We need a folding electric survey quadcopter for our mapping crews. We'd build about 60 a year in our own workshop and repair them there too, so a damaged arm has to be swappable without soldering. It's a mid-priced working tool: cost counts, but a lost survey day costs more.

It carries 3 kg, our laser scanner included. The scanner weighs 1.5 kg and is about 165 x 100 x 120 mm. It has four M3 threads on a 50 mm square on top, and its centre of mass is 23 mm ahead of the middle of that square. It takes 12 V at 30 W, and its lead ends in a 12-pole M12 plug. It must feel no more than half of the rotors' shake in the hover. With the scanner on, I want 0.6 hours in the air on about 2 kW. Our chargers are for 12-cell packs, 45.6 V. With the full 3 kg it must stay under 25 kg at take-off, because the flight rules get harder above that, and every rotor needs at least 1.5 times its hovering thrust in hand.

Opened out, with the rotors turning, it has to stay inside a roped-off 2 m square. Folded, it goes in a van bay 800 mm long, 750 wide and 650 high, standing on its own feet. One person folds it and changes the battery, without tools. Expect dust, light rain and the odd level landing at 1 m/s. There must be a motor stop on the aircraft and one on the remote, and neither may interrupt the position log.

---

## What the aircraft has to lift

My mass estimate with the scanner is 18.5 kg. Adding up the metal pieces points nearer to 20 kg, so I size the hover at 50 N a rotor: 4 x 50 / 9.81 = 20.4 kg. The other 1.5 kg of payload brings 21.9 kg. It hangs under the nose, so the front rotors then hover at 56 N. Each rotor gives 98 N at 2,700 rpm.

That 98 N acts 421 mm from the arm's hinge, which makes 41 N m. The hinge must hold this without play.

## Rotor size, folding and locking

| Choice | Option | Result |
|---|---|---|
| Rotor | 700 mm | Hover power rises by 840/700, to about 2.4 kW: 30 minutes |
| | 950 mm, 40 mm apart | Opens to 1,940 mm, 30 mm a side inside the rope |
| | **840 mm** | Opens to 1,770 x 1,720 mm on about 2 kW |
| Fold | All arms down | The pod's end is 467 mm from the hinge, but the arm is only 442 mm above the floor |
| | Front arms straight ahead | Over 900 mm long |
| | Front arms back, rear arms forward | Hinges 409 mm apart, arms 467 mm long: they collide |
| | **Front across the nose, rear forward** | About 650 x 720 mm |
| Lock | Cross pin | 0.1 mm of play over a 42 mm joint is 1 mm at the rotor |
| | **Threaded sleeve over two half cones** | Tightening takes up the play |

The front arms would meet at the nose, so their hinge pins lean 9 degrees opposite ways. The pins stand 28 mm off the arms' axes. Folded through 125 degrees, the right rotor rises by (421 x sin 125 + 28 x (1 - cos 125)) x sin 9 = 61 mm and the left one drops as much. The right arm folds first, then the left, then the rear pair through 110 degrees.

## An arm stiffer than the rotor's beat

Full speed is 45 turns a second, and the arm must not resonate there. A carbon tube of 35 x 3 mm, 319 mm from the hinge plug to the rotor, with a 1.1 kg pod on its end, gives about 100 Hz on a rigid root. A 25 x 2 mm tube has a quarter of the stiffness and gives 50 Hz, which hinge and frame would pull below 45. Strength doesn't decide: 98 N x 319 mm / 2,225 mm³ = 14 MPa.

The sleeve runs on M39 x 2. Seven turns free the hinge and leave about 5 mm of full thread engaged. The split between the half cones is a wedge with 15 degree flanks, so one sleeve tightens the joint sideways and up and down. Whether a hand's torque presses the cones hard enough for the 41 N m must be worked out before release. Disc springs press on the hinge's bronze bushes with 2.6 kN. I expect about 5 N m of friction, or 12 N at the pod, to hold a folded arm.

## Direct drive

| | Needed | Available |
|---|---|---|
| Hover torque, scanner only | 2.15 N m | 3 N m rated |
| Front hover, 3 kg payload | 2.4 N m | 3 N m rated |
| Full thrust | 4.25 N m | 5 N m peak |
| Phase current at full thrust | 38 A | 80 A controller |

There is no reducer. Two 6901 bearings carry the 98 N of lift, against a static rating of about 1.4 kN. The blades pivot on steel bushes and straighten as they spin.

## A box frame, with the battery below

Two 2.5 mm plates stand 44 mm apart, closed by six folded webs. Milled blocks between them take the arms and legs. Ten posts pass through the belly: six carry the battery cradle and four the scanner mount. The skids stand 464 mm apart on legs that lean out by 12 degrees.

The pack holds 45.6 V x 32 Ah = 1,459 Wh. At 2 kW, 0.6 hours uses 82 % of it.

## Keeping shake out of the scanner

Two wire-rope isolators of 5.7 N/mm in front and two of 1.4 N/mm behind put the elastic centre, seen from above, within about 1 mm of the scanner's centre of mass. Together they give 14.2 N/mm, so 1.5 kg bounces at about 15.5 Hz. At the hover's 32 Hz, 1 / ((32/15.5)² - 1) = 0.31 of the up-and-down shake gets through. Unbalanced rotors shake sideways too, and the scanner hangs below its isolators, so sway and rocking must still be calculated from their sideways stiffness.

## Pieces and how they are made

Sixty aircraft a year don't pay for casting or injection tools. Only the rubber feet get a mould.

| Pieces | Material | Process | What it asks of the shape |
|---|---|---|---|
| Shells, clamps, guides, battery rails | PA12 | Nylon powder printing | 0.3 mm gaps at fits |
| Frame plates | 7075-T6 | Laser-cut | Flat, windows with rounded corners |
| Webs, cradle, pod covers | 5052-H32 | Laser-cut, the first two folded | Bend radii of 1 to 2 mm |
| Root blocks, pods, leg fittings | 6061-T6 | Milled | Rounded pocket corners |
| Hinge halves | 7075-T6 | Turned, then milled | Round about the arm's axis |
| Lock sleeve | 6061-T6 | Sawn from ribbed profile, turned | Cone and thread in one chucking |
| Hub and hub plate | 7075-T6 | Milled | Flat faces, two set-ups |
| Motor shaft | Stainless 420 | Turned, hardened, ground | Plain round seats |
| Tray, scanner mount | Phenolic laminate | Routed | Flat, 3 mm |
| Skid feet | EPDM | Compression moulded | Parts at the widest ring |

Bought: carbon tubes and blades, motor kits, controllers, battery, isolators, radio, flight controller, antenna, connectors, van straps and screws.

## Cables and the motor stop

Two battery leads run through a nylon clamp at the tail to a 150 A solid-state switch, which sees 125 A at most. The button and the remote both open it. It cuts only the motor supply; a separately fused standby supply keeps navigation alive.

Each arm has one 9 mm cable through the hinge's bore. A loop of 37 mm radius in the body gives and takes back the length for folding. The cable ends in plugs under a hatch.

## Assembly and service

The lower plate takes posts, blocks, webs and switch. Then come the upper plate, the power board through the hatch, the arms, lower shell, cradle, avionics, canopy, legs, scanner and battery. The propellers go on last, after the motor directions and the stop are checked. To change an arm, take off canopy and tray, open its cable clamp, unplug it, back off its sleeve and undo the hinge screw.

## Check against the brief

| Target | Verdict |
|---|---|
| 3 kg payload, under 25 kg | Met by estimate: 21.9 kg; to be weighed |
| 1.5 times hovering thrust | Met: 98/56 = 1.75 in front, the worst place |
| 0.6 h on 2 kW with scanner | To be tested; it leaves 18 % in the pack. About 32 minutes with 3 kg |
| 45.6 V, 12 cells | Met |
| Scanner's threads, supply and plug | Met: four M3 screws on a 50 mm square; 12 V at 2.5 A from the standby supply, through a 12-pole M12 socket |
| 2 m square | Met: 1,770 mm |
| Van bay | Met by layout: about 720 x 650 mm, or 750 long over the battery leads' loop, and under 600 high |
| Stands folded | To be tested: estimated to 20 degrees of tilt, but only 11 without the battery. Hard braking, at about 0.8 g, tips it either way (tan 20° = 0.36), so a hand-tightened strap over each skid ties it to the bay's floor, which needs lashing points. Two 25 mm cam-buckle straps come with each aircraft |
| Half the shake | 0.31 up and down by calculation; sideways not shown yet; to be tested |
| No tools | Met for the battery: a catch, two thumb screws and 6.5 kg for one person to lift. One person also folds the arms, one at a time, with hand-turned sleeves; their grip is still to be shown |
| Arm swap without soldering | Met |
| Two motor stops, log kept | Met for the log: button and remote open only the motor supply. The button isn't safe to reach while the rotors turn: it sits at the tail, about 95 mm below the blades, with 90 mm between the rear rotors' tips. It must move low down on a leg. The remote's stop isn't yet sure on every heading, see below |
| Rain and dust | To be tested: lapped seam, baffled vents, sealed bearings, drains, silicone under the top aerial's nut |
| 1 m/s landing | To be tested: about 300 MPa estimated in the carbon skids at 1.5 m/s |
| Mid price | Not costed; bought parts and workshop hours must be added up before release |

Weak spots:
- With hinges and frame included, I estimate the arms at 54 to 59 Hz, which a tap test must confirm. Blade passing, at 64 Hz in the hover, crosses them at about 1,620 to 1,770 rpm. At 18.5 kg the hover drops to about 1,830 rpm, closer still. If the tap test shows them meeting, the hinge or frame must change, as a millimetre more or less of tube wall shifts the arms by only 2 to 3 Hz.
- The frame's twist, at about 28 Hz, lies close under the hover's 32 Hz. The rotors cross it on spooling up and on starting a descent. This stays open: the shake it causes in the hover must be calculated, and plates or webs changed if it is too strong.
- The belly aerials may lose sight of the ground station in about one heading in ten. With both of the receiver's aerials there, the remote's stop could fail just then, so one of the two stands on top of the canopy, at the cost of one more lead to unplug there. The stop must still be tried on all headings.

The trial of the remote's stop, the button's move, the proof of the sleeves' grip and the costing hold up the release. The skid straps stay in the van, so the model that follows leaves them out; they and their lashing points must be there before the first drive.

design.py (build123d, millimetres) builds the pieces and their assembly, and ends with product, the parts list, where each made piece names the folder of its shop programs. Its other words: bodies: what moves as one, the first standing still; joins: how the copies of a body hold; joints: a tree, each at 0 in the pose drawn; stops: copies that meet at the end of a range; cables: drawn only; order: each copy with the way it comes from, and how far; show: about six seconds of the product at work; yearly: how many are made in a year; spec: the ratings, loads, sizes and flows of such a product; drives: what moves each axis; tools: tool points with their payload; balances: it walks, flies, swims or balances. Part 1 of 4:

FILE: design.py
"""Folding survey quadcopter. The nose points to -y; the skids stand on z = 0."""
import functools
import math

from build123d import *


# ---------------------------------------------------------------- layout
MOTOR_X, MOTOR_Y, ARM_Z = 465, 440, 442
FRONT_SWEEP, REAR_SWEEP = 33, 35  # arms, from the cross axis
ARM_LENGTH = 421  # hinge pin to rotor axis
FOLD, FRONT_FOLD, FRONT_ROLL = 110, 125, 9  # the front pins lean about their arms, so that these fold across the nose, the right over the left
PROP_ANGLES = (95, 85, 130, 49)
SPINS = (-1, 1, -1, 1)  # diagonal rotors turn alike, so that yaw can be steered
LEG_Y, SKID_X, SKID_Z, LEG_LEAN = -10, 232, 22, 12

# ---------------------------------------------------------------- threads: pitch, clearance hole, countersink
PITCH = {3: 0.5, 4: 0.7, 5: 0.8}
CLEAR = {3: 3.4, 4: 4.5, 5: 5.5}
SINK = {3: 6.8}
BREAK = 0.5  # lead-in chamfers

# ---------------------------------------------------------------- shell
BELLY_Z, SHELL_WALL, SHELL_EDGE, SHELL_CORNER = 393, 2, 8, 10
NOSE_Y, TAIL_Y, SIDE_X, WAIST_X = -243, 226, 119, 103
SHELL_PLAN = [(79, NOSE_Y), (SIDE_X, -155), (SIDE_X, LEG_Y - 56), (WAIST_X, LEG_Y - 42), (WAIST_X, LEG_Y + 42), (SIDE_X, LEG_Y + 56), (SIDE_X, 167), (78, TAIL_Y)]
CROWN = [(-256, 457), (-240, 469), (-220, 478), (-190, 485), (-140, 493), (-70, 498), (20, 501), (115, 498), (180, 489), (240, 473)]  # y, z on the centre line
CROWN_HALF, CROWN_DROP = 130, 17
LEDGE_Z, LEDGE_W, LEDGE_SLOPE = 485, 8, 35  # a ledge along each shoulder, from the waist's front until it runs out toward the tail
SEAM_DOWN, SEAM_GAP, OPENING_GAP = 11, 0.5, 0.8  # the seam follows the shoulder
LAP_T, LAP_H, LAP_ROOT = 1.5, 3, 5  # a lip inside the seam turns the rain away
VENT_COUNT, VENT_PITCH, VENT_W, VENT_H, VENT_Z, VENT_SHORT = 10, 11, 5.5, 26, 427, 16
VENT_FRAME_FOOT, VENT_FRAME_TOP, VENT_FRAME_H, VENT_FRAME_CORNER, VENT_FRAME_DEPTH = 126, 100, 36, 6, 0.8
TAIL_VENT_Z, MESH_W, MESH_H, MESH_T = 438, 108, 30, 0.5
SHELL_DRAINS = [(x, y) for y in (-130, 150) for x in (-104, 104)]
RIB_AT, RIB_T, RIB_DEPTH, RIB_SPAN = 24, 1.6, 8, (200, 120)  # under the mast
CANOPY_POSTS = [(x, y) for y in (-100, 100) for x in (-106, 106)]
CANOPY_POST_D, POST_CUP_H = 9, 4
PANEL_W, PANEL_Z, PANEL_LAP, PANEL_LAP_TOP = 120, 402, 5, 452  # the tail panel stays on the frame with its leads, and the lower shell slides off it
BUTTON_X, BUTTON_Z, BUTTON_D = 42, 411, 12
BATTERY_LEAD_D, BATTERY_LEAD_X, BATTERY_LEAD_Z, SENSOR_LEAD_D = 6.5, 9, 409, 6
PAYLOAD_Y, PAYLOAD_THREAD, PAYLOAD_BARREL, PAYLOAD_BACK, PAYLOAD_OUTLET = -140, 16, 10, 13, (24, 20)  # IEC 61076-2-101 M12 socket, and its angled plug
CUP_D, CUP_BORE, CUP_FLOOR, CUP_EAR_T, CUP_EAR_W, CUP_SCREW_X = 30, 24, 3, 4, 12, 21  # hangs the socket from the frame, through a hole in the belly
CUP_SCREWS = [(x, PAYLOAD_Y) for x in (-CUP_SCREW_X, CUP_SCREW_X)]
FUSE_HATCH, FUSE_HATCH_D, BLANK_D, BLANK_LIP = (-38, 8), 36, 42, 1.5  # a rubber blank under the feed fuse, reached with the battery out
AERIALS = [(-105, -120), (105, -120), (-105, 78)]  # the radio's pair and one of the receiver's hang under the belly's edges
TOP_AERIAL, TOP_PAD_D, TOP_PAD_T = (60, -30, 496), 16, 3  # the receiver's other stands on the canopy, on a flat pad beside the flight controller
SMA_D, SMA_PITCH, SMA_L, SMA_BACK, SMA_HEX, AERIAL_D, AERIAL_L, AERIAL_GRIP = 6.35, 0.706, 11, 10, 8, 7, 55, 5  # SMA, 1/4-36

# ---------------------------------------------------------------- frame
FRAME_T, FRAME_GAP = 2.5, 44
PLATE_T = 3
FLOOR_Z, CEILING_Z = ARM_Z - FRAME_GAP / 2, ARM_Z + FRAME_GAP / 2
DECK_Z, UNDER_Z = CEILING_Z + FRAME_T, FLOOR_Z - FRAME_T
PLATE_HALF, FLOOR_NOSE, DECK_NOSE, PLATE_TAIL, PLATE_CORNER = 99, (62, -235), (62, -223), (62, 215), 4
WEB_T, WEB_L, WEB_BEND, WEB_TABS, WEB_TAB_W, WEB_FLANGE, WEB_NUT = 1, 112, 1, (-48, 0, 48), 16, 13, 8  # six webs close the plates into a box
WEB_X, WEB_OFFSET, NOSE_WEB_Y, TAIL_WEB_Y = 98, 90, -221, 213  # the nose web is also the vents' rain baffle
TRAY_POSTS = [(x, y) for y in (-76, 76) for x in (-67, 67)]
TRAY_W, TRAY_L, TRAY_SLOT = 146, 168, (0, -55, 64, 18)  # covers the hatch over the power board
TRAY_Z = DECK_Z + PLATE_T
CLAMP_W, CLAMP_SQUEEZE, CLAMP_FLARE, CLAMP_SCREW_X = 46, 0.4, 1, 18  # each clamp is two nylon halves, which keep their leads off the metal
LEAD_CLAMP_L, LEAD_CLAMP_ROWS = 40, (191, 209)  # grips the battery leads where they leave the tail
LEAD_CLAMP_Y = TAIL_Y - LEAD_CLAMP_L / 2
CLAMP_SCREWS = [(x, y) for y in LEAD_CLAMP_ROWS for x in (-CLAMP_SCREW_X, CLAMP_SCREW_X)]
CABLE_CLAMP_Y, CABLE_CLAMP_L, CABLE_CLAMP_H = 108, 10, 6  # one in each bay grips two arms' cables
CABLE_CLAMP_SCREWS = [(x, y) for y in (-CABLE_CLAMP_Y, CABLE_CLAMP_Y) for x in (-CLAMP_SCREW_X, CLAMP_SCREW_X)]
STANDOFF_D, STANDOFF_TAP = 8, 9
CRADLE_POSTS = [(x, y) for y in (-70, 45, 115) for x in (-88, 88)]
MOUNT_POSTS = [(x, y) for y in (-226, -140) for x in (-58, 58)]
POST_D, POST_NECK, POST_RING, POST_RING_FITTED = 12, 9, 2, 1.6  # the screws clamp metal only; an O-ring on each neck holds the shell down
LOWER_WINDOWS = [(0, PAYLOAD_Y, 24, 24), *((0, y, 44, 24) for y in (-42, 40)), *((x, 8, 18, 22) for x in (-66, 66)),  # x, y, width, length
                 *((x, y, 36, 36) for y in (-49, 49) for x in (-48, 48)), *((x, y, 38, 48) for y in (-107, 107) for x in (-45, 45))]
UPPER_WINDOWS = [(0, 5, 118, 244), (0, -186, 40, 24)]  # the hatch reaches over both cable clamps; the bays between the arm roots stay shut but for a small window in front, for stiffness
WINDOW_CORNER = 8

# ---------------------------------------------------------------- arm root; x runs out along the arm from the hinge pin, y toward the pin
BLOCK_BACK, BLOCK_FRONT, BLOCK_W, BLOCK_CORNER = -58, -24, 48, 3
BLOCK_SCREWS = [(x, y) for x in (-53, -29) for y in (-19.5, 19.5)]
BLOCK_TAP, LOCK_X, NOSE_D, SOCKET_D = 10, -41, 43, 32
GLUE_GAP, TUBE_GAP, TUBE_SHORT, PRINT_GAP = 0.1, 0.25, 0.5, 0.3  # on machined seats, on drawn tube, at each sawn end, a side on sintered pieces
CABLE_BORE, THROAT_D, THROAT_FLARE, MOUTH_BEVEL = 24, 21, 2.6, 1.5  # the cable bends over flared mouths
LINER_BORE, LINER_L, LINER_FLANGE_D, LINER_FLANGE = 20, 6, 29, 3  # a rounded bush in the spigot, over which the cable slides into its loop
PIN_Y, KNUCKLE_R, HINGE_D = 28, 8, 42
SPIGOT_BACK = -50
FORK_H, FORK_FLOOR, FORK_CORNER, FORK_PLAY, LUG_W = 46, 19, 2.1, 0.3, 14
LUG_FLAT, HEEL_FROM, HEEL_TO, NOSE_BEVEL = 3.2, 4, 7, 3  # the heel's face lands this far behind the pin
CONE_FROM, CONE_TO, CONE_D, SPLIT_GAP = 9, 23, 40, 0.3
WEDGE_Z, WEDGE_ANGLE, WEDGE_DEPTH, WEDGE_GAP, WEDGE_CORNER = 16, 15, 5, 0.4, 3.1  # the arm's half cone is a wedge, which the sleeve drives into the root's
PIVOT_D, PIVOT_LENGTH, PIVOT_HEAD_D, PIVOT_HEAD_H, PIVOT_THREAD = 6, 35, 10, 4.5, 9.5  # ISO 7379 shoulder screw
PIVOT_SEAT, PIVOT_SINK_D, PIVOT_NUT_SINK = 19.5, 13, 6.5
DISC_D, DISC_BORE, DISC_STACK = 12.5, 6.2, 5.75  # DIN 2093 A 12.5, two packs of four, 6.2 free
PAD_L, PAD_W, PAD_GUIDE, PAD_BORE, PAD_PLAY = 12.4, 9, 4, 6.03, 0.1  # keyed in a slot of the upper ear
BUSH_D, BUSH_PRESS, BUSH_BORE, BUSH_LENGTH, BUSH_FLANGE_D, BUSH_FLANGE = 8, 0.04, 6.06, 6.5, 13.5, 2
LOCK_D, LOCK_PITCH, LOCK_FROM, LOCK_TO, LOCK_RELIEF_D, LOCK_RELIEF = 39, 2, 28.5, 49, 36, 4  # M39 x 2
LOCK_TURNS, LOCK_OFF_TURNS = 7, 11  # until the hinge is free, and until the sleeve leaves its thread
SLEEVE_FROM = 10.5  # leaves 3 of travel for taking up the cones' play
SLEEVE_END, SLEEVE_D, SLEEVE_ROOT_D, SLEEVE_RIBS, SLEEVE_NOSE_D, SLEEVE_NOSE = 70, 52, 48, 12, 42, 4
SLEEVE_THREAD_TO, SLEEVE_RECESS_TO, SLEEVE_BORE, SLEEVE_MOUTH, SLEEVE_LEAD_IN = 46, 52, 35.6, 37, 2
SEAL_X, SEAL_BORE, SEAL_CORD, SEAL_GROOVE_D, SEAL_GROOVE_W, LAND_D, LAND_TO = 58.5, 32, 2, 32.3, 2.65, 35.3, 62  # the O-ring lies on the hinge arm, where the sleeve uncovers it
TUBE_D, TUBE_WALL = 35, 3
PLUG_END, PLUG_BORE = 102, 25
DOWEL_D, DOWEL_HOLE, DOWEL_SLIP, TUBE_DOWEL_L, ROOT_DOWEL_L = 4, 3.98, 4.02, 8, 10  # each passes one wall only, and leaves the cable's way free
ROOT_DOWEL_X, HINGE_DOWEL_X = -31, 82

# ---------------------------------------------------------------- pod; x runs out along the arm from the rotor axis
POD_W, POD_TOP, POD_BOTTOM, POD_R_TOP, POD_R_BOTTOM = 64, 19.5, -17.5, 46, 41
POD_SHOULDER, POD_BACK, POD_BACK_W = -48, -60, 42
POD_SOCKET_D, POD_MOUTH, POD_SEAT, POD_DOWEL_X, POD_WAY = 40, -110, -62, -76, 28
POD_WALL, POD_ROOF, POD_POCKET_BACK, POD_CORNER, POD_CLEAR_D = 2.5, 4, -55, 5.2, 19
COVER_T, COVER_TAP, COVER_BOSS_R, COVER_DRAIN_X = 2, 7, 4.5, 28
COVER_SCREWS = [(x, y) for x in (-43, 8) for y in (-27, 27)]
PHASE_X, PHASE_SLOT_W, PHASE_SLOT_L, GUIDE_WALL, GUIDE_LIP = -30, 8, 16, 1, 1.5
ESC_X, ESC_L, ESC_W, ESC_H, ESC_PAD = -10, 56, 38, 15, 0.5
ESC_SCREWS = [(ESC_X + x, y) for x in (-20, 20) for y in (-12, 12)]
BULLET_D, BULLET_L, BULLET_PITCH, BULLET_Z = 5, 6, 6, 5  # sockets for the phase leads' 3.5 mm plugs
HOOK_X, HOOK_W, HOOK_RING, HOOK_T, HOOK_DROP, HOOK_REACH, HOOK_LIP = -92, 20, 1.5, 5, 43, 28, 8  # take a transport strap
HOOK_GAP = 0.2  # a side, for glue

# ---------------------------------------------------------------- motor; z runs up from the pod's top
MOTOR_D, BASE_FOOT_D, BASE_H, BASE_BEVEL = 80, 74, 8.5, 2
BASE_PILOT_D, PILOT_RECESS, BASE_FLOOR = 30, 2, 6
PILOT_RELIEF = 0.3  # the pilot ends short of the floor of the pod's recess, so that the base seats on its foot alone
BASE_PILOT = PILOT_RECESS - PILOT_RELIEF
MOTOR_PCD, DISH_IN, DISH_OUT, DISH_FLOOR = 42, 52, 75, 3
DRAINS, DRAIN_R, DRAIN_D = (75, 90, 105, 255, 270, 285), 34, 5  # where the base overhangs the pod
STATOR_BORE, STATOR_D, STATOR_Z, STATOR_H, STATOR_SLOTS, STATOR_SEAT_D = 30, 72, 9.5, 22, 36, 34
YOKE_D, COIL_END, COIL_W, TOOTH_W, TOOTH_GAP, SHOE_T = 50, 2, 4, 2, 1.4, 1.5
BEARING_BORE, BEARING_D, BEARING_W, BEARING_LIP_D, BEARING_TOP, TUBE_TOP = 12, 24, 6, 21.5, 29, 30.5  # 6901
BEARING_SEAT, BEARING_PRELOAD, COLLAR_D, COLLAR_H = 23.99, 0.03, 21, 2  # the shaft spacer is this much shorter than its mate, and its collar centres it there
RING_Z, RING_H, RING_BORE = 9.5, 22, 77
MAGNET_BORE, POLES, MAGNET_GAP = 73, 42, 1
BELL_D, BELL_RIM, BELL_TOP, BELL_FLAT_D = 82, 35, 37.5, 44
BELL_INSIDE_D, BELL_WEB, BELL_BOSS_D, BELL_BOSS_Z, BELL_NOSE_D = 74, 34, 30, 32, 15  # the bell's lip laps over the ring
SHAFT_HEAD_D, SHAFT_HEAD, SHAFT_TAP, RETAINER_D, RETAINER_T = 16, 4, 11, 15.5, 2.5
PRESS = 0.03

# ---------------------------------------------------------------- propeller
HUB_L, HUB_W, HUB_CORNER, HUB_T, HUB_GAP, HUB_BLOCK, HUB_PLATE_T = 90, 30, 12, 4, 9, 28, 3
HUB_PCD, HUB_SINK_D, HUB_SINK, HUB_SLOT_X, HUB_SLOT_L, HUB_SLOT_W = 23, 6.2, 1.5, 18, 18, 5
HUB_BORE = 12
BLADE_PIVOT, BLADE_EYE_R, BLADE_ROOT_T = 32, 13, 8
BLADE_BUSH_D, BLADE_BUSH_HEAD_D, BLADE_BUSH_HEAD, BLADE_BUSH_SINK, BLADE_BUSH_PLAY, BLADE_HOLE = 8, 10, 1, 1.2, 0.05, 8.2
WASHER_D, WASHER_T = 24, 0.5  # a PTFE washer under each root and another over it
BLADE_SPRING_D, BLADE_SPRING_H, BLADE_SPRING_SINK_D, BLADE_SPRING_SINK = 16, 1.05, 16.5, 1  # DIN 2093 A 16, 1.25 free; presses the hub plate on the root with 790 N
BLADE_CAP_D, BLADE_CAP_T = 12, 1  # ISO 7093 washer; the screw pulls it down on the bush
BLADE_FOLD = 109.3
BLADE = [  # from the pivot: station, chord, thickness, pitch angle, rise, squareness
    (0, 24, 7.4, 0, 0, 1), (20, 24, 7.4, 0, 0, 0.9), (48, 29, 7.4, 18, -1, 0.4), (80, 36, 6.2, 25, -1.5, 0), (120, 45, 4.8, 23, -1.5, 0), (170, 53, 4.3, 19, -1.5, 0),
    (228, 55, 3.8, 16, -1, 0), (288, 49, 3.2, 13.5, 0, 0), (345, 38, 2.6, 12, 1, 0), (388, 28, 2, 11, 2, 0)]

# ---------------------------------------------------------------- landing gear; z runs up the leg from the skid, x outward
LEG_D, LEG_WALL, SKID_D, SKID_WALL, SKID_LENGTH = 25, 2, 20, 1.5, 450
LEG_FOOT, SOCKET_AT, SOCKET_OD, SOCKET_H, SOCKET_DEPTH, SOCKET_TOP_BORE = 12, 354, 30, 91, 58, 22
FIN_W, FIN_FILLET, TONGUE_X, TONGUE_Z, SPINE_X = 14, 5.2, -30, 59, -16
LEG_BOLTS, LEG_BOLT_HOLE = [(-23.5, 65), (-23.5, 85)], 5.1
PINCH_X, PINCH_Z, PINCH_TIP, PINCH_H, SLIT_W, SLIT_H = -19.5, 10, -25, 20, 3, 32
CAP_L, CAP_W, CAP_T, CAP_PLUG = 32, 46, 5, 8
BRACKET_BACK, BRACKET_FACE, BRACKET_W, BRACKET_WALL, BRACKET_WEB, CHEEK_T = 75, 108, 58, 10, 6, 9
BRACKET_SCREWS = [(x, y) for x in (80, 93) for y in (-24, 24)]
TEE_L, TEE_D, TEE_SOCKET_D, TEE_H, TEE_SHOULDER, TEE_SADDLE, TEE_COLLAR, TEE_FLARE = 54, 26, 30, 35, 13.5, 30.4, 4, 8
FOOT_D, FOOT_L, FOOT_BORE_DEPTH, FOOT_NECK_D, FOOT_END_D, FOOT_WIDEST = 44, 46, 30, 26, 24, 28
FOOT_BORE = 19.2  # stretched 4 % over the skid

# ---------------------------------------------------------------- battery and cradle
CRADLE_W, CRADLE_T, CRADLE_BOTTOM, CRADLE_FRONT, CRADLE_BACK, CRADLE_FLANGE, CRADLE_BEND = 158, 2, 269, -90, 176, 97, 2
TRUSS_RAIL, TRUSS_HEAD, TRUSS_POST, TRUSS_BAR, TRUSS_BAYS, TRUSS_CORNER = 19, 30, 14, 9, 4, 3
RAIL_KEYS, RAIL_KEY_PITCH, RAIL_KEY_L, RAIL_KEY_H, RAIL_KEY_AT = 5, 52, 30, 3, 12  # slots along the cradle's sides, in which the rails are keyed
RAIL_LEG, RAIL_T, RAIL_PLAY, RAIL_LEAD_IN = 16, 2, 0.3, (8, 0.8)  # a nylon angle guides each long edge of the pack
CUSHION, CUSHION_Y = (10, 40, 3), -60  # foam, squeezed by a third, holds the pack's nose from above and from both sides
FLOOR_WINDOWS, FLOOR_WINDOW_W, FLOOR_WINDOW_L = (-46, 24, 94), 120, 60
TAB_W, TAB_DROP, THUMB_X, THUMB_Z, FERRULE_HOLE, FERRULE_KNURL, FERRULE_H = 34, 22, 35, 256, 7.94, 8.04, 5
BATTERY_W, BATTERY_H, BATTERY_FRONT, BATTERY_CORNER, BATTERY_SEAM, BATTERY_CAP = 150, 116, -120, 12, 33, 16
BATTERY_BACK = CRADLE_BACK + CRADLE_BEND + CRADLE_T
LATCH_W, LATCH_T, LATCH_TOP, BATTERY_SCREW_Z = 120, 3, 305, 295
HANDLE_SPAN, HANDLE_FOOT, HANDLE_H, HANDLE_BAR, HANDLE_SEAT = 100, 16, 38, 10, 6  # leaves 84 x 28 for the fingers
CATCH_Y, CATCH_ROOT, CATCH_W, CATCH_H, CATCH_T, CATCH_PLAY = 137, 18, 26, 8, 3, 0.5  # snaps behind the battery plate as the pack seats
CATCH_BARB, CATCH_RAMP, CATCH_PAD = 2.5, 7, 12
CATCH_SCREWS = [(-7, CATCH_Y), (7, CATCH_Y)]
WIDE_HOLE = 5.5  # for M4, where the bends' scatter must be taken up
PLUG_Z, PLUG_W, PLUG_H, PLUG_L, PLUG_NOSE, PLUG_KEY = 345, 36, 22, 26, 18, 4  # AS150U; two bevelled corners key its nose, which enters before the pins touch
CONTACT_D, CONTACT_DEPTH, CONTACT_END = 7, 27, 14

# ---------------------------------------------------------------- sensor and its mount
SENSOR_W, SENSOR_FRONT, SENSOR_BACK, SENSOR_TOP, SENSOR_SPLIT = 100, -300, -156, 344, 302
SENSOR_JOINT = [(-301, 296), (-274, 296), (-264, SENSOR_SPLIT), (-232, SENSOR_SPLIT), (-222, 295), (-155, 295)]  # y, z of the stepped seam between body and head
SENSOR_HEAD = [(-155, 272), (-170, 222), (-186, 222), (-318, 261), (-320, 286)]  # y, z
SENSOR_BOSSES, SENSOR_BOSS_D = [(-163, 285), (-178, 231), (-311, 272)], 14
SENSOR_STUDS = [(-190, 287), (-179, 243), (-281, 288), (-311, 283)]
SENSOR_PORTS = [(-207, 261, 26, 4), (-285, 275, 20, 3)]  # y, z, length, height of the slots in the side covers
SENSOR_Y, SENSOR_PATTERN, SENSOR_MASS_Y = -205, 50, -228
SENSOR_LEAD_AT, GROMMET_BORE, GROMMET_D, GROMMET_H = (-25, SENSOR_BACK, 322), 6.5, 14, 3  # its lead leaves at the back and hangs in a loop
ISOLATORS = [(x, y) for y in (-241, -170) for x in (-45, 45)]
ISOLATOR_H, ISOLATOR_BAR = 43, (11, 16, 7)
FRONT_ROPE, FRONT_LOOPS, REAR_ROPE, REAR_LOOPS = 1.8, (-4.5, -2.6, 2.6, 4.5), 1.5, (-4, 4)  # the front pair is four times as stiff, as it bears four times the load
MOUNT_RIM, MOUNT_CORNER = 7, 6

# ---------------------------------------------------------------- antenna
MAST_Y, MAST_Z, MAST_FOOT_D, MAST_FOOT_H, MAST_D, MAST_H, MAST_BLEND = 115, 499, 50, 8, 28, 30, 4
MAST_PILOT_D, MAST_PILOT, MAST_BORE, MAST_SCREW_R, MAST_PAD = 16, 2, 13, 10, 5
MAST_SCREW_ANGLES = (90, 205, 335)  # uneven, so that the compass fits only facing the nose
ANTENNA_D, ANTENNA_H = 92, 13

# ---------------------------------------------------------------- electrics
BOARD_W, BOARD_L, BOARD_T, BOARD_LIFT = 110, 100, 2, 8
BOARD_HOLES = [(x, y) for y in (-20, 20) for x in (-49, 49)]
BOARD_Z = FLOOR_Z + BOARD_LIFT
ARM_PLUG_X, ARM_PLUG_Y, ARM_PLUG, ARM_PLUG_POLES = 34, 36, (16, 30, 8.4), 7.2  # XT60
FEED_X, FEED_Y, FEED_POST_HEX, FEED_POST_H, FEED_HOLE = 9, -42, 10, 20, 5.3  # the board is screwed down on two posts, which stand on the switch's terminals
TERMINAL, TERMINAL_AT, TERMINAL_WASHER = (12, 20, 5), 14, (5.3, 11, 1.2)
LUG_T, LUG_PALM, LUG_BARREL_D, LUG_BARREL_L = 2, 8, 8, 16
ARM_BUS_X, ARM_BUS_Y = 49, 33
ARM_CABLE_D, LOOP_X, LOOP_Y, LOOP_R = 9, 43, 118, 37  # one springy turn of slack in each arm's cable; folding draws it down to three diameters' radius, and it takes the cable back on opening
BOARD_SOCKETS = {"stop": (-24, -28), "controller": (-12, -28), "radio": (0, -28), "backup": (12, -28), "bus": (24, -28), "sensor": (-20.5, -43), "switch": (-46, 8)}
SWITCH_BOX = (44, 54, 16)  # under the floor, far from the compass
SWITCH_Y = FEED_Y + TERMINAL_AT + SWITCH_BOX[1] / 2
SWITCH_SCREWS = [(x, SWITCH_Y + y) for x in (-16, 16) for y in (-20, 20)]
FUSE_X, FUSE_BOX = -41, (26, 12, 12)
CONTROLLER_AT, CONTROLLER_BOX, CONTROLLER_PAD = (0, 5), (50, 72, 16), 3
RADIO_AT, RADIO_BOX, FAN_SIDE, FAN_H, FAN_AT = (0, -141), (70, 46, 12), 30, 7, (0, 6, 8)  # the fan is sunk in the lid, and has 8 free above it
BUS_HUB_AT, BUS_HUB_BOX = (48, 142), (36, 22, 11)
RECEIVER_AT, RECEIVER_BOX = (-48, 142), (30, 22, 10)


# ================================================================ places
def sin(degrees):
    return math.sin(math.radians(degrees))


def cos(degrees):
    return math.cos(math.radians(degrees))


def point(place, x=0, y=0, z=0):
    return [round(v, 3) for v in (place * Pos(x, y, z)).position]


def way(place, x=0, y=0, z=0):
    return [round(v, 5) for v in ((place * Pos(x, y, z)).position - place.position).normalized()]


def circle_of(d, count, first=0):
    return [(d / 2 * cos(first + 360 * k / count), d / 2 * sin(first + 360 * k / count)) for k in range(count)]


CORNERS = [(-1, -1), (1, -1), (1, 1), (-1, 1)]
ARM_NAMES = ["front right", "front left", "rear left", "rear right"]
HEADINGS = [180 + FRONT_SWEEP, -FRONT_SWEEP, REAR_SWEEP, 180 - REAR_SWEEP]
PODS = [Pos(x * MOTOR_X, y * MOTOR_Y, ARM_Z) * Rot(0, 0, heading) for (x, y), heading in zip(CORNERS, HEADINGS)]
ARMS = [pod * Pos(-ARM_LENGTH, 0, 0) for pod in PODS]
HINGES = [arm * Rot((180 if x > 0 else 0) + (FRONT_ROLL if y < 0 else 0), 0, 0) for arm, (x, y) in zip(ARMS, CORNERS)]  # every pin on the nose side
MOTORS = [pod * Pos(0, 0, POD_TOP) for pod in PODS]
ROTORS = [Pos(motor.position) * Rot(0, 0, angle) for motor, angle in zip(MOTORS, PROP_ANGLES)]
HUBS = [rotor * Pos(0, 0, BELL_TOP) for rotor in ROTORS]
BLADES = [hub * Rot(0, 0, turn) * Pos(BLADE_PIVOT, 0, HUB_T + HUB_GAP / 2) for hub in HUBS for turn in (0, 180)]
SIDES = [Pos(0, LEG_Y, 0) * Rot(0, 0, turn) for turn in (0, 180)]
LEG_IN_SIDE = Pos(SKID_X, 0, SKID_Z) * Rot(0, -LEG_LEAN, 0)
LEGS = [side * LEG_IN_SIDE for side in SIDES]
SOCKETS = [leg * Pos(0, 0, SOCKET_AT) for leg in LEGS]
SOCKET_IN_BRACKET = Pos(0, 0, -ARM_Z) * LEG_IN_SIDE * Pos(0, 0, SOCKET_AT)
DOWN, TO_X, TO_Y, TO_MINUS_Y = Rot(180, 0, 0), Rot(0, 90, 0), Rot(-90, 0, 0), Rot(90, 0, 0)  # where a piece's +z then points
ROOT_SCREWS = [point(arm, x, y)[:2] for arm in ARMS for x, y in BLOCK_SCREWS]
LOCK_SCREWS = [point(arm, LOCK_X)[:2] for arm in ARMS]
GEAR_SCREWS = [point(side, x, y)[:2] for side in SIDES for x, y in BRACKET_SCREWS]
WEBS = [side * Pos(WEB_X, y, ARM_Z) * Rot(0, 0, 90) for side in SIDES for y in (-WEB_OFFSET, WEB_OFFSET)] + [Pos(0, NOSE_WEB_Y, ARM_Z), Pos(0, TAIL_WEB_Y, ARM_Z) * Rot(0, 0, 180)]
WEB_NUTS = [(x, WEB_NUT) for x in WEB_TABS]
WEB_SCREWS = [point(web, x, y)[:2] for web in WEBS for x, y in WEB_NUTS]
MOTOR_SCREWS, HUB_SCREWS = circle_of(MOTOR_PCD, 4, 45), circle_of(HUB_PCD, 4, 45)
MAST_SCREWS = [(MAST_SCREW_R * cos(angle), MAST_SCREW_R * sin(angle)) for angle in MAST_SCREW_ANGLES]
SENSOR_SCREWS = [(x * SENSOR_PATTERN / 2, SENSOR_Y + y * SENSOR_PATTERN / 2) for x, y in CORNERS]
POST_H = UNDER_Z - BELLY_Z
TUBE_FROM = LAND_TO + TUBE_SHORT
TUBE_LENGTH = ARM_LENGTH + POD_SEAT - TUBE_SHORT - TUBE_FROM
LEG_LENGTH = SOCKET_AT + SOCKET_DEPTH - LEG_FOOT
CRADLE_FLOOR, CRADLE_Y = CRADLE_BOTTOM + CRADLE_T, (CRADLE_FRONT + CRADLE_BACK) / 2
CRADLE_INSIDE = CRADLE_W / 2 - CRADLE_T
BATTERY_Z = CRADLE_FLOOR + RAIL_T
TERMINAL_Z = BOARD_Z - FEED_POST_H
FEEDS = [(x, FEED_Y) for x in (-FEED_X, FEED_X)]
LUGS = [(x, 2 * SWITCH_Y - y) for x, y in FEEDS]


# ================================================================ features that recur
def half_section(outline, along="Z"):
    """The half section of a turned piece, from (radius, length) corners."""
    with BuildSketch(Plane.XZ if along == "Z" else Plane.XY) as section:
        with BuildLine():
            Polyline(*(p if along == "Z" else p[::-1] for p in outline), close=True)
        make_face()
    return section.sketch


def bush_outline(bore, d, length, edge=0.3):
    return [(bore / 2, 0), (d / 2 - edge, 0), (d / 2, edge), (d / 2, length - edge), (d / 2 - edge, length), (bore / 2, length)]


def tapped(d, depth):
    """A blind tapped hole: the thread at its major diameter, and the tap drill 3 pitches deeper."""
    Hole(d / 2, depth)
    Hole((d - PITCH[d]) / 2, depth + 3 * PITCH[d])


def on(z, places, turn=Location()):
    return [Pos(x, y, z) * turn for x, y in places]


def corners_near(sketch, places):
    return [sketch.vertices().sort_by_distance((*p, 0))[0] for p in places]


LOW = (Align.CENTER, Align.CENTER, Align.MIN)
HIGH = (Align.CENTER, Align.CENTER, Align.MAX)


# ================================================================ shell
def shell_plan(inset):
    with BuildSketch() as plan:
        Polygon(*SHELL_PLAN, *((-x, y) for x, y in reversed(SHELL_PLAN)), align=None)
        fillet(plan.vertices(), SHELL_CORNER)
        if inset:
            offset(amount=-inset)
    return plan.sketch


@functools.cache
def under_crown(down):
    """All that lies under the canopy's crowned top, lowered by down."""
    ridge = Spline(*((0, y, z - down) for y, z in CROWN))
    with BuildPart() as crown:
        for k in range(21):
            top = ridge @ (k / 20)
            with BuildSketch(Plane.XZ.offset(-top.Y)):
                with BuildLine():
                    arc = ThreePointArc((-CROWN_HALF, top.Z - CROWN_DROP), (0, top.Z), (CROWN_HALF, top.Z - CROWN_DROP))
                    Polyline(arc @ 1, (CROWN_HALF, BELLY_Z - 10), (-CROWN_HALF, BELLY_Z - 10), arc @ 0)
                make_face()
        loft()
    return crown.part


@functools.cache
def shell_body(inset):
    """The body's outer form, or with an inset the room inside it."""
    crown, plan = under_crown(inset), shell_plan(inset)
    with BuildPart() as body:
        extrude(Pos(0, 0, BELLY_Z + inset) * plan, 130, dir=(0, 0, 1))
        add(crown, mode=Mode.INTERSECT)
        fillet(body.faces().sort_by(Axis.Z)[-1].edges() + body.faces().sort_by(Axis.Z)[0].edges(), SHELL_EDGE - inset)
    return body.part


def below_seam(gap):
    """What belongs to the lower shell: under the shoulder, less a notch above each arm root and leg bracket."""
    crown = under_crown(SEAM_DOWN + gap)
    with BuildPart() as below:
        add(crown)
        with Locations(*(arm * Pos(BLOCK_FRONT, 0, -gap) for arm in ARMS)):
            Box(40, NOSE_D + 4 + 2 * gap, 60, align=LOW, mode=Mode.SUBTRACT)
        with Locations(*(side * Pos(WAIST_X, 0, ARM_Z) for side in SIDES)):
            Box(20, BRACKET_W + OPENING_GAP + 2 * gap, 60, align=LOW, mode=Mode.SUBTRACT)
    return below.part


def shell_openings():
    with Locations(*(arm * Pos(BLOCK_FRONT, 0, 0) * TO_X for arm in ARMS)):
        Cylinder(NOSE_D / 2 + OPENING_GAP, 40, mode=Mode.SUBTRACT)
    with Locations(*(side * Pos(WAIST_X, 0, ARM_Z) for side in SIDES)):
        Box(24, BRACKET_W + 3 * OPENING_GAP, FRAME_GAP + 2 * OPENING_GAP, mode=Mode.SUBTRACT)


def seam_lap():
    """Stands on the inside of the lower shell's edge and rises behind the canopy's, between the arm roots and leg brackets."""
    inner, below = shell_plan(SHELL_WALL + PRINT_GAP + LAP_T), under_crown(SEAM_DOWN + LAP_ROOT)
    steps = [(shell_plan(inset), under_crown(down)) for inset, down in ((SHELL_WALL / 2, SEAM_DOWN + SEAM_GAP), (SHELL_WALL + PRINT_GAP, SEAM_DOWN - LAP_H))]
    with BuildPart() as lap:
        for outer, top in steps:
            with BuildPart():
                with BuildSketch(Plane.XY.offset(FLOOR_Z)):
                    add(outer)
                    add(inner, mode=Mode.SUBTRACT)
                extrude(amount=MAST_Z - FLOOR_Z)
                add(top, mode=Mode.INTERSECT)
        add(below, mode=Mode.SUBTRACT)
        for places, width in (([arm * Pos(BLOCK_FRONT, 0, 0) for arm in ARMS], BLOCK_W + 14), ([side * Pos(SIDE_X, 0, ARM_Z) for side in SIDES], BRACKET_W + 38)):
            with Locations(*places):
                Box(50, width, 100, mode=Mode.SUBTRACT)
    return lap.part


def ledges(down):
    """The room above both ledges, lowered by down."""
    (waist, front), (_, back), (side, rear), (_, tail) = SHELL_PLAN[3:7]
    with BuildPart() as room:
        with BuildSketch(Plane.XY.offset(LEDGE_Z - down)):
            Polygon((side + LEDGE_W, front), (side + LEDGE_W, tail), (side - LEDGE_W, tail), (side - LEDGE_W, rear + LEDGE_W / 2), (waist - LEDGE_W, back + LEDGE_W / 2), (waist - LEDGE_W, front), align=None)
            if down:
                offset(amount=down / 3, kind=Kind.INTERSECTION)
        extrude(amount=MAST_Z - LEDGE_Z + down, taper=LEDGE_SLOPE - 90)
        mirror(about=Plane.YZ)
    return room.part


def make_canopy():
    outside, below, core, ledge, under_ledge = shell_body(0), below_seam(0), under_crown(SHELL_WALL / 2), ledges(0), ledges(SHELL_WALL)
    inside, under_ribs = shell_body(SHELL_WALL), under_crown(SHELL_WALL + RIB_DEPTH)
    with BuildPart() as room:
        add(inside)
        add(under_ledge, mode=Mode.SUBTRACT)
    with BuildPart() as posts:
        with BuildSketch(Plane.XY.offset(DECK_Z)), Locations((0, MAST_Y)):
            with GridLocations(0, 2 * RIB_AT, 1, 2):
                Rectangle(RIB_SPAN[0], RIB_T)
            with GridLocations(2 * RIB_AT, 0, 2, 1):
                Rectangle(RIB_T, RIB_SPAN[1])
        extrude(amount=MAST_Z + RIB_DEPTH - DECK_Z)
        add(under_ribs, mode=Mode.SUBTRACT)
        with Locations(*on(BELLY_Z + SHELL_WALL, CANOPY_POSTS)):
            Cylinder(CANOPY_POST_D / 2, 110, align=LOW)
        add(core, mode=Mode.INTERSECT)
    with BuildPart() as canopy:
        add(outside)
        add(room.part, mode=Mode.SUBTRACT)
        add(below, mode=Mode.SUBTRACT)
        shell_openings()
        add(posts.part)
        add(ledge, mode=Mode.SUBTRACT)
        with Locations(*on(BELLY_Z + SHELL_WALL, CANOPY_POSTS, DOWN)):
            Hole(2, 9)  # for M3 heat-set inserts
        with Locations((0, MAST_Y, MAST_Z)):
            Cylinder(MAST_FOOT_D / 2, MAST_PAD, align=HIGH)
            Cylinder(MAST_FOOT_D / 2 + PRINT_GAP, MAST_PAD, align=LOW, mode=Mode.SUBTRACT)
            Hole(MAST_BORE / 2, 10)
            with Locations(*MAST_SCREWS):
                Hole(CLEAR[3] / 2, 10)
        with Locations(TOP_AERIAL):
            Cylinder(TOP_PAD_D / 2, TOP_PAD_T, align=HIGH)
            Cylinder(TOP_PAD_D / 2 - 1.5, TOP_PAD_T, align=LOW, mode=Mode.SUBTRACT)  # lets the nut sit flat
            Hole((SMA_D + PRINT_GAP) / 2, 2 * TOP_PAD_T)
    return canopy.part


@functools.cache
def lower_wall():
    """The lower shell and the tail panel, before they are parted."""
    outside, room, below, lap = shell_body(0), shell_body(SHELL_WALL), below_seam(SEAM_GAP), seam_lap()
    with BuildPart() as wall:
        add(outside)
        add(room, mode=Mode.SUBTRACT)
        add(below, mode=Mode.INTERSECT)
        add(lap)
        shell_openings()
        with BuildSketch(Plane.XZ.offset(-NOSE_Y)) as frame:  # the nose's vents lie in a sunk panel
            with Locations((0, VENT_Z)):
                Trapezoid(VENT_FRAME_FOOT, VENT_FRAME_H, math.degrees(math.atan2(2 * VENT_FRAME_H, VENT_FRAME_FOOT - VENT_FRAME_TOP)))
            fillet(frame.vertices(), VENT_FRAME_CORNER)
        extrude(amount=-VENT_FRAME_DEPTH, mode=Mode.SUBTRACT)
        for y, z in ((NOSE_Y, VENT_Z), (TAIL_Y, TAIL_VENT_Z)):
            with BuildSketch(Plane.XZ.offset(-y)):
                with Locations((0, z - VENT_H / 2)):
                    for pitch, count, height in ((VENT_PITCH, VENT_COUNT - 2, VENT_H), (VENT_PITCH * (VENT_COUNT - 1), 2, VENT_SHORT)):
                        with GridLocations(pitch, 0, count, 1):
                            RectangleRounded(VENT_W, height, 2, align=(Align.CENTER, Align.MIN))
            extrude(amount=2 * SHELL_WALL, both=True, mode=Mode.SUBTRACT)
    return wall.part


def make_lower_shell():
    wall, floor = lower_wall(), BELLY_Z + SHELL_WALL
    with BuildPart() as shell:
        add(wall)
        with Locations((0, TAIL_Y, PANEL_Z - PRINT_GAP)):  # the tail panel's notch is open to the seam
            Box(PANEL_W + 2 * PRINT_GAP, 20, MAST_Z - PANEL_Z, align=LOW, mode=Mode.SUBTRACT)
        with Locations((0, TAIL_Y - SHELL_WALL, PANEL_LAP_TOP)):  # and the lip ends short of the panel's laps
            Box(PANEL_W + 2 * (PANEL_LAP + PRINT_GAP), 10, MAST_Z - PANEL_LAP_TOP, align=(Align.CENTER, Align.MAX, Align.MIN), mode=Mode.SUBTRACT)
        with Locations(*on(floor - 1, CANOPY_POSTS)):  # cups that locate the canopy
            Cylinder(CANOPY_POST_D / 2 + 2.2, POST_CUP_H + 1, align=LOW)
        with Locations(*on(floor, CANOPY_POSTS)):
            Cone(CANOPY_POST_D / 2 + 0.5, CANOPY_POST_D / 2 + 1.2, POST_CUP_H, align=LOW, mode=Mode.SUBTRACT)
        for d, places in ((4, CANOPY_POSTS + SHELL_DRAINS), (POST_NECK + 1, CRADLE_POSTS + MOUNT_POSTS), (CUP_D + 1, [(0, PAYLOAD_Y)]), (FUSE_HATCH_D, [FUSE_HATCH]), (SMA_D + PRINT_GAP, AERIALS)):
            with Locations(*on(floor + 1, places)):
                Hole(d / 2, 2 * SHELL_WALL)
    return shell.part


def saddle(d, x, length, height, rows):
    """Half a clamp, under z = 0. Two leads lie in its grooves, at x either side, and leave by flared mouths."""
    with BuildPart() as clamp:
        Box(CLAMP_W, length, height, align=HIGH)
        for side, turn in ((1, TO_Y), (-1, TO_MINUS_Y)):
            with Locations(*(Pos(across, side * length / 2, CLAMP_SQUEEZE / 2) * turn for across in (-x, x))):
                CounterSinkHole(d / 2, d / 2 + CLAMP_FLARE, length / 2, 60)
        with Locations(*((0, y) for y in rows)), GridLocations(2 * CLAMP_SCREW_X, 0, 2, 1):
            Hole(CLEAR[3] / 2)
    return clamp.part


def lead_saddle(height):
    return saddle(BATTERY_LEAD_D, BATTERY_LEAD_X, LEAD_CLAMP_L, height, [y - LEAD_CLAMP_Y for y in LEAD_CLAMP_ROWS])


def make_tail_panel():
    """Carries the tail's vents and the safety button; its foot is the upper half of the lead clamp."""
    wall, foot, inside = lower_wall(), lead_saddle(UNDER_Z - BATTERY_LEAD_Z), TAIL_Y - SHELL_WALL
    with BuildPart() as panel:
        add(wall)
        with Locations((0, TAIL_Y, PANEL_Z)):
            Box(PANEL_W, 20, MAST_Z - PANEL_Z, align=LOW, mode=Mode.INTERSECT)
            Box(CLAMP_W, 20, UNDER_Z - PANEL_Z, align=LOW, mode=Mode.SUBTRACT)
            Box(CLAMP_W + 2 * PRINT_GAP, 20, BATTERY_LEAD_Z - PANEL_Z, align=LOW, mode=Mode.SUBTRACT)
        with Locations(Pos(0, LEAD_CLAMP_Y, BATTERY_LEAD_Z) * Rot(0, 180, 0)):
            add(foot)
        with Locations((0, TAIL_WEB_Y - WEB_NUT, UNDER_Z)):
            Hole(3.5, 2.5)  # room for a web screw's head
        with BuildSketch(Plane.XY.offset(PANEL_Z)):  # laps behind the shell's edges
            for side in (-1, 1):
                with Locations((side * PANEL_W / 2, inside - PRINT_GAP)):
                    Rectangle(2 * PANEL_LAP, LAP_T, align=(Align.CENTER, Align.MAX))
                with Locations((side * (PANEL_W - PANEL_LAP) / 2, inside)):
                    Rectangle(PANEL_LAP, LAP_T)
        extrude(amount=PANEL_LAP_TOP - PANEL_Z)
        with Locations(Pos(BUTTON_X, TAIL_Y, BUTTON_Z) * TO_Y):
            Hole(BUTTON_D / 2 + PRINT_GAP, 2 * SHELL_WALL)
    return panel.part


def make_socket_cup():
    with BuildPart() as cup:
        Cylinder(CUP_D / 2, POST_H, align=LOW)
        chamfer(cup.edges().group_by(Axis.Z)[0], 2 * BREAK)
        with BuildSketch(Plane.XY.offset(POST_H)):
            SlotOverall(2 * CUP_SCREW_X + CUP_EAR_W, CUP_EAR_W)
        extrude(amount=-CUP_EAR_T)
        with Locations((0, 0, POST_H)):
            CounterBoreHole(PAYLOAD_THREAD / 2 + PRINT_GAP, CUP_BORE / 2, POST_H - CUP_FLOOR, POST_H)
            with GridLocations(2 * CUP_SCREW_X, 0, 2, 1):
                Hole(CLEAR[3] / 2, CUP_EAR_T)
    return cup.part


# ================================================================ frame
def frame_outline(nose):
    half = [nose, point(ARMS[1], BLOCK_FRONT, -BLOCK_W / 2)[:2], point(ARMS[1], BLOCK_FRONT, BLOCK_W / 2)[:2], (PLATE_HALF, -150),
            (PLATE_HALF, 140), point(ARMS[2], BLOCK_FRONT, -BLOCK_W / 2)[:2], point(ARMS[2], BLOCK_FRONT, BLOCK_W / 2)[:2], PLATE_TAIL]
    with BuildSketch() as outline:
        Polygon(*map(tuple, half), *((-x, y) for x, y in reversed(half)), align=None)
        fillet(outline.vertices(), PLATE_CORNER)
    return outline.sketch


CLINCH_HOLE, CLINCH_BODY = {3: 4.2, 4: 5.4}, {3: (6.3, 1.5), 4: (7.9, 2)}
UPPER_HOLES = {CLEAR[4]: ROOT_SCREWS + LOCK_SCREWS + GEAR_SCREWS, CLEAR[3]: TRAY_POSTS + WEB_SCREWS}
LOWER_HOLES = {CLEAR[4]: UPPER_HOLES[CLEAR[4]] + CRADLE_POSTS + MOUNT_POSTS, CLEAR[3]: UPPER_HOLES[CLEAR[3]] + BOARD_HOLES + SWITCH_SCREWS, CLINCH_HOLE[3]: CLAMP_SCREWS + CUP_SCREWS + CABLE_CLAMP_SCREWS}


def frame_plate(outline, windows, holes, thickness):
    with BuildPart() as plate:
        with BuildSketch():
            add(outline)
            for x, y, width, length in windows:
                with Locations((x, y)):
                    RectangleRounded(width, length, WINDOW_CORNER, mode=Mode.SUBTRACT)
        extrude(amount=thickness)
        for d, places in holes.items():
            with Locations(*on(thickness, places)):
                Hole(d / 2, thickness)
    return plate.part


def make_lower_plate():
    return frame_plate(frame_outline(FLOOR_NOSE), LOWER_WINDOWS, LOWER_HOLES, FRAME_T)


def make_upper_plate():
    return frame_plate(frame_outline(DECK_NOSE), UPPER_WINDOWS, UPPER_HOLES, FRAME_T)


WEB_FLAT = FRAME_GAP - 2 * (WEB_BEND + WEB_T)


def make_frame_web():
    """Stands between the plates with its back on y = 0; three tabs on each edge carry clinch nuts."""
    top = FRAME_GAP / 2
    with BuildPart() as web:
        Box(WEB_L, WEB_T, WEB_FLAT, align=(Align.CENTER, Align.MIN, Align.CENTER))
        with BuildSketch(*(Plane.YZ.offset(x) for x in WEB_TABS)) as channel:
            half = [(0, top), (WEB_FLANGE, top), (WEB_FLANGE, top - WEB_T), (WEB_T, top - WEB_T)]
            Polygon(*((y, -z) for y, z in half), *reversed(half), align=None)
            for radius, (y, z) in ((WEB_BEND + WEB_T, half[0]), (WEB_BEND, half[3])):
                fillet(corners_near(channel, [(y, z), (y, -z)]), radius)
        extrude(amount=WEB_TAB_W / 2, both=True)
        with Locations(*WEB_NUTS):
            Hole(CLINCH_HOLE[3] / 2)
    return web.part


def make_tray():
    with BuildSketch() as outline:
        RectangleRounded(TRAY_W, TRAY_L, PLATE_CORNER)
    return frame_plate(outline.sketch, [TRAY_SLOT], {CLEAR[3]: TRAY_POSTS}, PLATE_T)


def make_lead_clamp():
    return lead_saddle(BATTERY_LEAD_Z - PANEL_Z)


def make_cable_clamp():
    return saddle(ARM_CABLE_D, LOOP_X - LOOP_R, CABLE_CLAMP_L, CABLE_CLAMP_H, [0])


STANDOFF_OUTLINE = bush_outline(0, STANDOFF_D, FRAME_GAP)
POST_SHOULDER = SHELL_WALL + POST_RING_FITTED
POST_OUTLINE = [(0, 0), (POST_NECK / 2 - 0.3, 0), (POST_NECK / 2, 0.3), (POST_NECK / 2, POST_SHOULDER), (POST_D / 2, POST_SHOULDER), (POST_D / 2, POST_H - 0.3), (POST_D / 2 - 0.3, POST_H), (0, POST_H)]

MAST_PILOT_R = (MAST_PILOT_D - GLUE_GAP) / 2
MAST_OUTLINE = [(MAST_BORE / 2, 0), (MAST_FOOT_D / 2, 0), (MAST_FOOT_D / 2, MAST_FOOT_H - 1.5), (MAST_FOOT_D / 2 - 1.5, MAST_FOOT_H), (MAST_D / 2 + MAST_BLEND, MAST_FOOT_H), (MAST_D / 2, MAST_FOOT_H + MAST_BLEND),
                (MAST_D / 2, MAST_H), (MAST_PILOT_R, MAST_H), (MAST_PILOT_R, MAST_H + MAST_PILOT - BREAK), (MAST_PILOT_R - BREAK, MAST_H + MAST_PILOT), (MAST_BORE / 2, MAST_H + MAST_PILOT)]


def make_standoff():
    with BuildPart() as standoff:
        revolve(half_section(STANDOFF_OUTLINE), Axis.Z)
        with Locations(Pos(0, 0, FRAME_GAP), DOWN):
            tapped(3, STANDOFF_TAP)
    return standoff.part


def make_belly_post():
    with BuildPart() as post:
        revolve(half_section(POST_OUTLINE), Axis.Z)
        Hole(2)  # M4 through
    return post.part


def make_mast():
    with BuildPart() as mast:
        revolve(half_section(MAST_OUTLINE), Axis.Z)
        with Locations(*MAST_SCREWS):
            Hole(CLEAR[3] / 2)
    return mast.part


# ================================================================ arm hinge
def make_root_block():
    with BuildPart() as block:
        with BuildSketch() as plan:
            with Locations(((BLOCK_BACK + BLOCK_FRONT) / 2, 0)):
                Rectangle(BLOCK_FRONT - BLOCK_BACK, BLOCK_W)
            fillet(plan.vertices().group_by(Axis.X)[0], BLOCK_CORNER)
            with Locations((LOCK_X, BLOCK_W / 2 + 2.5), (LOCK_X, -BLOCK_W / 2 - 2.5)):
                Circle(8, mode=Mode.SUBTRACT)  # scallops that save weight
        extrude(amount=FRAME_GAP / 2, both=True)
        with Locations(Pos(BLOCK_FRONT, 0, 0) * TO_X):
            Cylinder(NOSE_D / 2, -KNUCKLE_R - BLOCK_FRONT, align=LOW)
        chamfer(block.edges().group_by(Axis.X)[-1], NOSE_BEVEL)  # lets the heel pass
        with Locations(Pos(-KNUCKLE_R, 0, 0) * TO_X):
            CounterSinkHole(SOCKET_D / 2, SOCKET_D / 2 + BREAK, -BLOCK_BACK, 90)
        for turn in (Location(), DOWN):
            with Locations(*(turn * place for place in on(FRAME_GAP / 2, BLOCK_SCREWS))):
                tapped(4, BLOCK_TAP)
        with Locations((LOCK_X, 0, 0)):
            Hole(CLEAR[4] / 2)
        with Locations((ROOT_DOWEL_X, 0, FRAME_GAP / 2)):
            Hole(DOWEL_HOLE / 2, FRAME_GAP / 2)
    return block.part


SPIGOT_R = (SOCKET_D - GLUE_GAP) / 2
PLUG_R = TUBE_D / 2 - TUBE_WALL - TUBE_GAP / 2
HINGE_ROOT_OUTLINE = [(CABLE_BORE / 2 + 1, SPIGOT_BACK), (SPIGOT_R - BREAK, SPIGOT_BACK), (SPIGOT_R, SPIGOT_BACK + BREAK), (SPIGOT_R, -KNUCKLE_R), (HINGE_D / 2, -KNUCKLE_R),
                      (HINGE_D / 2, CONE_FROM), (CONE_D / 2, CONE_TO), (CABLE_BORE / 2, CONE_TO), (CABLE_BORE / 2, 0), (THROAT_D / 2, -THROAT_FLARE), (THROAT_D / 2, -KNUCKLE_R),
                      (CABLE_BORE / 2, -KNUCKLE_R - THROAT_FLARE), (CABLE_BORE / 2, SPIGOT_BACK + 1)]
SEAL_FROM, SEAL_TO = SEAL_X - SEAL_GROOVE_W / 2, SEAL_X + SEAL_GROOVE_W / 2
HINGE_ARM_OUTLINE = [(CABLE_BORE / 2 + MOUTH_BEVEL, SPLIT_GAP), (HINGE_D / 2, SPLIT_GAP), (HINGE_D / 2, CONE_FROM), (CONE_D / 2, CONE_TO), (CONE_D / 2, LOCK_FROM - LOCK_RELIEF), (LOCK_RELIEF_D / 2, LOCK_FROM - LOCK_RELIEF),
                     (LOCK_RELIEF_D / 2, LOCK_FROM), (LOCK_D / 2, LOCK_FROM), (LOCK_D / 2, LOCK_TO - 1.4), (LOCK_D / 2 - 1.4, LOCK_TO), (LAND_D / 2, LOCK_TO), (LAND_D / 2, SEAL_FROM), (SEAL_GROOVE_D / 2, SEAL_FROM),
                     (SEAL_GROOVE_D / 2, SEAL_TO), (LAND_D / 2, SEAL_TO), (LAND_D / 2, LAND_TO - BREAK), (LAND_D / 2 - BREAK, LAND_TO), (PLUG_R, LAND_TO), (PLUG_R, PLUG_END - BREAK), (PLUG_R - BREAK, PLUG_END),
                     (PLUG_BORE / 2, PLUG_END), (PLUG_BORE / 2, HINGE_DOWEL_X - 6), (CABLE_BORE / 2, LAND_TO + 4), (CABLE_BORE / 2, SPLIT_GAP + MOUTH_BEVEL)]
FORK_LOW = -LUG_W / 2 - BUSH_FLANGE
FORK_HIGH = FORK_PLAY - FORK_LOW
PAD_H = PIVOT_SEAT - DISC_STACK + FORK_LOW
CHIN_ANGLE = 2 * math.degrees(math.atan(LUG_FLAT / KNUCKLE_R))
CHIN = (KNUCKLE_R * sin(CHIN_ANGLE), PIN_Y - KNUCKLE_R * cos(CHIN_ANGLE))  # where a knuckle's flat underside runs into its round


def heel_outline():
    """The lug's heel about the pin, as it lies on the fork's floor when the arm is folded."""
    face = [Vector(-x, FORK_FLOOR - PIN_Y) for x in (HEEL_TO, HEEL_FROM)]
    flanks = [corner.normalized().rotate(Axis.Z, side * math.degrees(math.acos(KNUCKLE_R / corner.length))) * KNUCKLE_R for corner, side in zip(face, (-1, 1))]
    return [Vector(), flanks[0], *face, flanks[1]]


def wedge(gap):
    """In (y, z), all on the pin's side of the split between the half cones. Only the flanks touch: the flats stand a gap further out on the arm than on the root."""
    low, high, slope = gap - WEDGE_DEPTH, gap + WEDGE_DEPTH - WEDGE_GAP, math.tan(math.radians(WEDGE_ANGLE))
    half = [(low, WEDGE_Z + low * slope), (high, WEDGE_Z + high * slope), (high, FORK_H), (PIN_Y, FORK_H)]
    with BuildSketch() as section:
        Polygon(*((y, -z) for y, z in half), *reversed(half), align=None)
        fillet(corners_near(section, [(y, side * z) for y, z in half[:2] for side in (-1, 1)]), WEDGE_CORNER)
    return section.sketch


def hinge_root(roll):
    """The fixed half of a hinge, with its screw and dowel holes set so that the pin leans by roll."""
    groove = wedge(0)
    with BuildPart() as root:
        revolve(half_section(HINGE_ROOT_OUTLINE, "X"), Axis.X)
        extrude(Plane.YZ * groove, CONE_TO, dir=(1, 0, 0), mode=Mode.SUBTRACT)  # leaves the half cone
        with BuildPart():  # the fork
            with BuildSketch():
                Rectangle(KNUCKLE_R, PIN_Y, align=(Align.MAX, Align.MIN))
                with Locations((0, PIN_Y)):
                    Circle(KNUCKLE_R)
                Polygon((0, PIN_Y - KNUCKLE_R), (LUG_FLAT, PIN_Y - KNUCKLE_R), CHIN, (0, PIN_Y), align=None)
            extrude(amount=FORK_H / 2, both=True)
            with Locations(TO_X):
                Hole(CONE_D / 2 - 2)
        with BuildSketch(Plane.YZ):
            with Locations((FORK_FLOOR, FORK_LOW)):
                RectangleRounded(PIN_Y, FORK_HIGH - FORK_LOW, FORK_CORNER, align=Align.MIN)
            for side in (-1, 1):  # the ears rise from the barrel on a ramp
                Polygon(*[(0, side * HINGE_D / 2), (FORK_FLOOR, side * FORK_H / 2), (0, side * FORK_H)][::side], align=None)
        extrude(amount=KNUCKLE_R + 1, both=True, mode=Mode.SUBTRACT)
        with BuildSketch(), Locations((0, PIN_Y)):
            SlotOverall(PAD_L, PAD_W, rotation=90)
        extrude(amount=FORK_H / 2, mode=Mode.SUBTRACT)
        with Locations((0, PIN_Y, FORK_H / 2)):
            Hole(PIVOT_SINK_D / 2, FORK_H / 2 - FORK_HIGH - PAD_GUIDE)
        with Locations(Pos(0, PIN_Y, -FORK_H / 2) * DOWN):
            CounterBoreHole(PIVOT_D / 2, PIVOT_SINK_D / 2, PIVOT_NUT_SINK, FORK_H / 2)
        for x, d in ((LOCK_X, 4), (ROOT_DOWEL_X, DOWEL_SLIP)):  # M4 and a dowel hole in both walls, as the left roots go in upside down
            with Locations(Pos(x, 0, 0) * Rot(-roll, 0, 0)):
                Hole(d / 2)
    return root.part


def make_hinge_root():
    return hinge_root(0)


def make_front_hinge_root():
    return hinge_root(FRONT_ROLL)


def hinge_arm(fold, roll):
    """The moving half of a hinge, with its heel set to stop it at fold, and its dowel hole upright when the pin leans by roll."""
    tongue = wedge(WEDGE_GAP)
    with BuildPart() as hinge:
        revolve(half_section(HINGE_ARM_OUTLINE, "X"), Axis.X)
        with BuildSketch(Plane.YZ):
            Circle(HINGE_D / 2 + 1)
            add(tongue, mode=Mode.SUBTRACT)
        extrude(amount=CONE_TO + SPLIT_GAP, mode=Mode.SUBTRACT)  # leaves the other half cone
        with BuildSketch():
            with Locations((0, PIN_Y)):
                Circle(KNUCKLE_R)
                Polygon(*heel_outline(), rotation=-fold, align=None)
            Polygon((SPLIT_GAP, CABLE_BORE / 2 + 2), (KNUCKLE_R, CABLE_BORE / 2 + 2), (KNUCKLE_R, PIN_Y), (-CHIN[0], CHIN[1]), (-LUG_FLAT, PIN_Y - KNUCKLE_R), (SPLIT_GAP, PIN_Y - KNUCKLE_R), align=None)
        extrude(amount=LUG_W / 2, both=True)
        for place, d in ((Pos(0, PIN_Y, 0), BUSH_D), (Pos(HINGE_DOWEL_X, 0, 0) * Rot(-roll, 0, 0), DOWEL_HOLE)):
            with Locations(place):
                Hole(d / 2)
    return hinge.part


def make_hinge_arm():
    return hinge_arm(FOLD, 0)


def make_front_hinge_arm():
    return hinge_arm(FRONT_FOLD, FRONT_ROLL)


BUSH_R = (BUSH_D + BUSH_PRESS) / 2
HINGE_BUSH_OUTLINE = [(BUSH_BORE / 2 + 0.3, -BUSH_LENGTH), (BUSH_R - 0.3, -BUSH_LENGTH), (BUSH_R, BREAK - BUSH_LENGTH), (BUSH_R, 0), (BUSH_FLANGE_D / 2, 0), (BUSH_FLANGE_D / 2, BUSH_FLANGE - BREAK),
                      (BUSH_FLANGE_D / 2 - BREAK, BUSH_FLANGE), (BUSH_BORE / 2 + BREAK, BUSH_FLANGE), (BUSH_BORE / 2, BUSH_FLANGE - BREAK), (BUSH_BORE / 2, 0.3 - BUSH_LENGTH)]
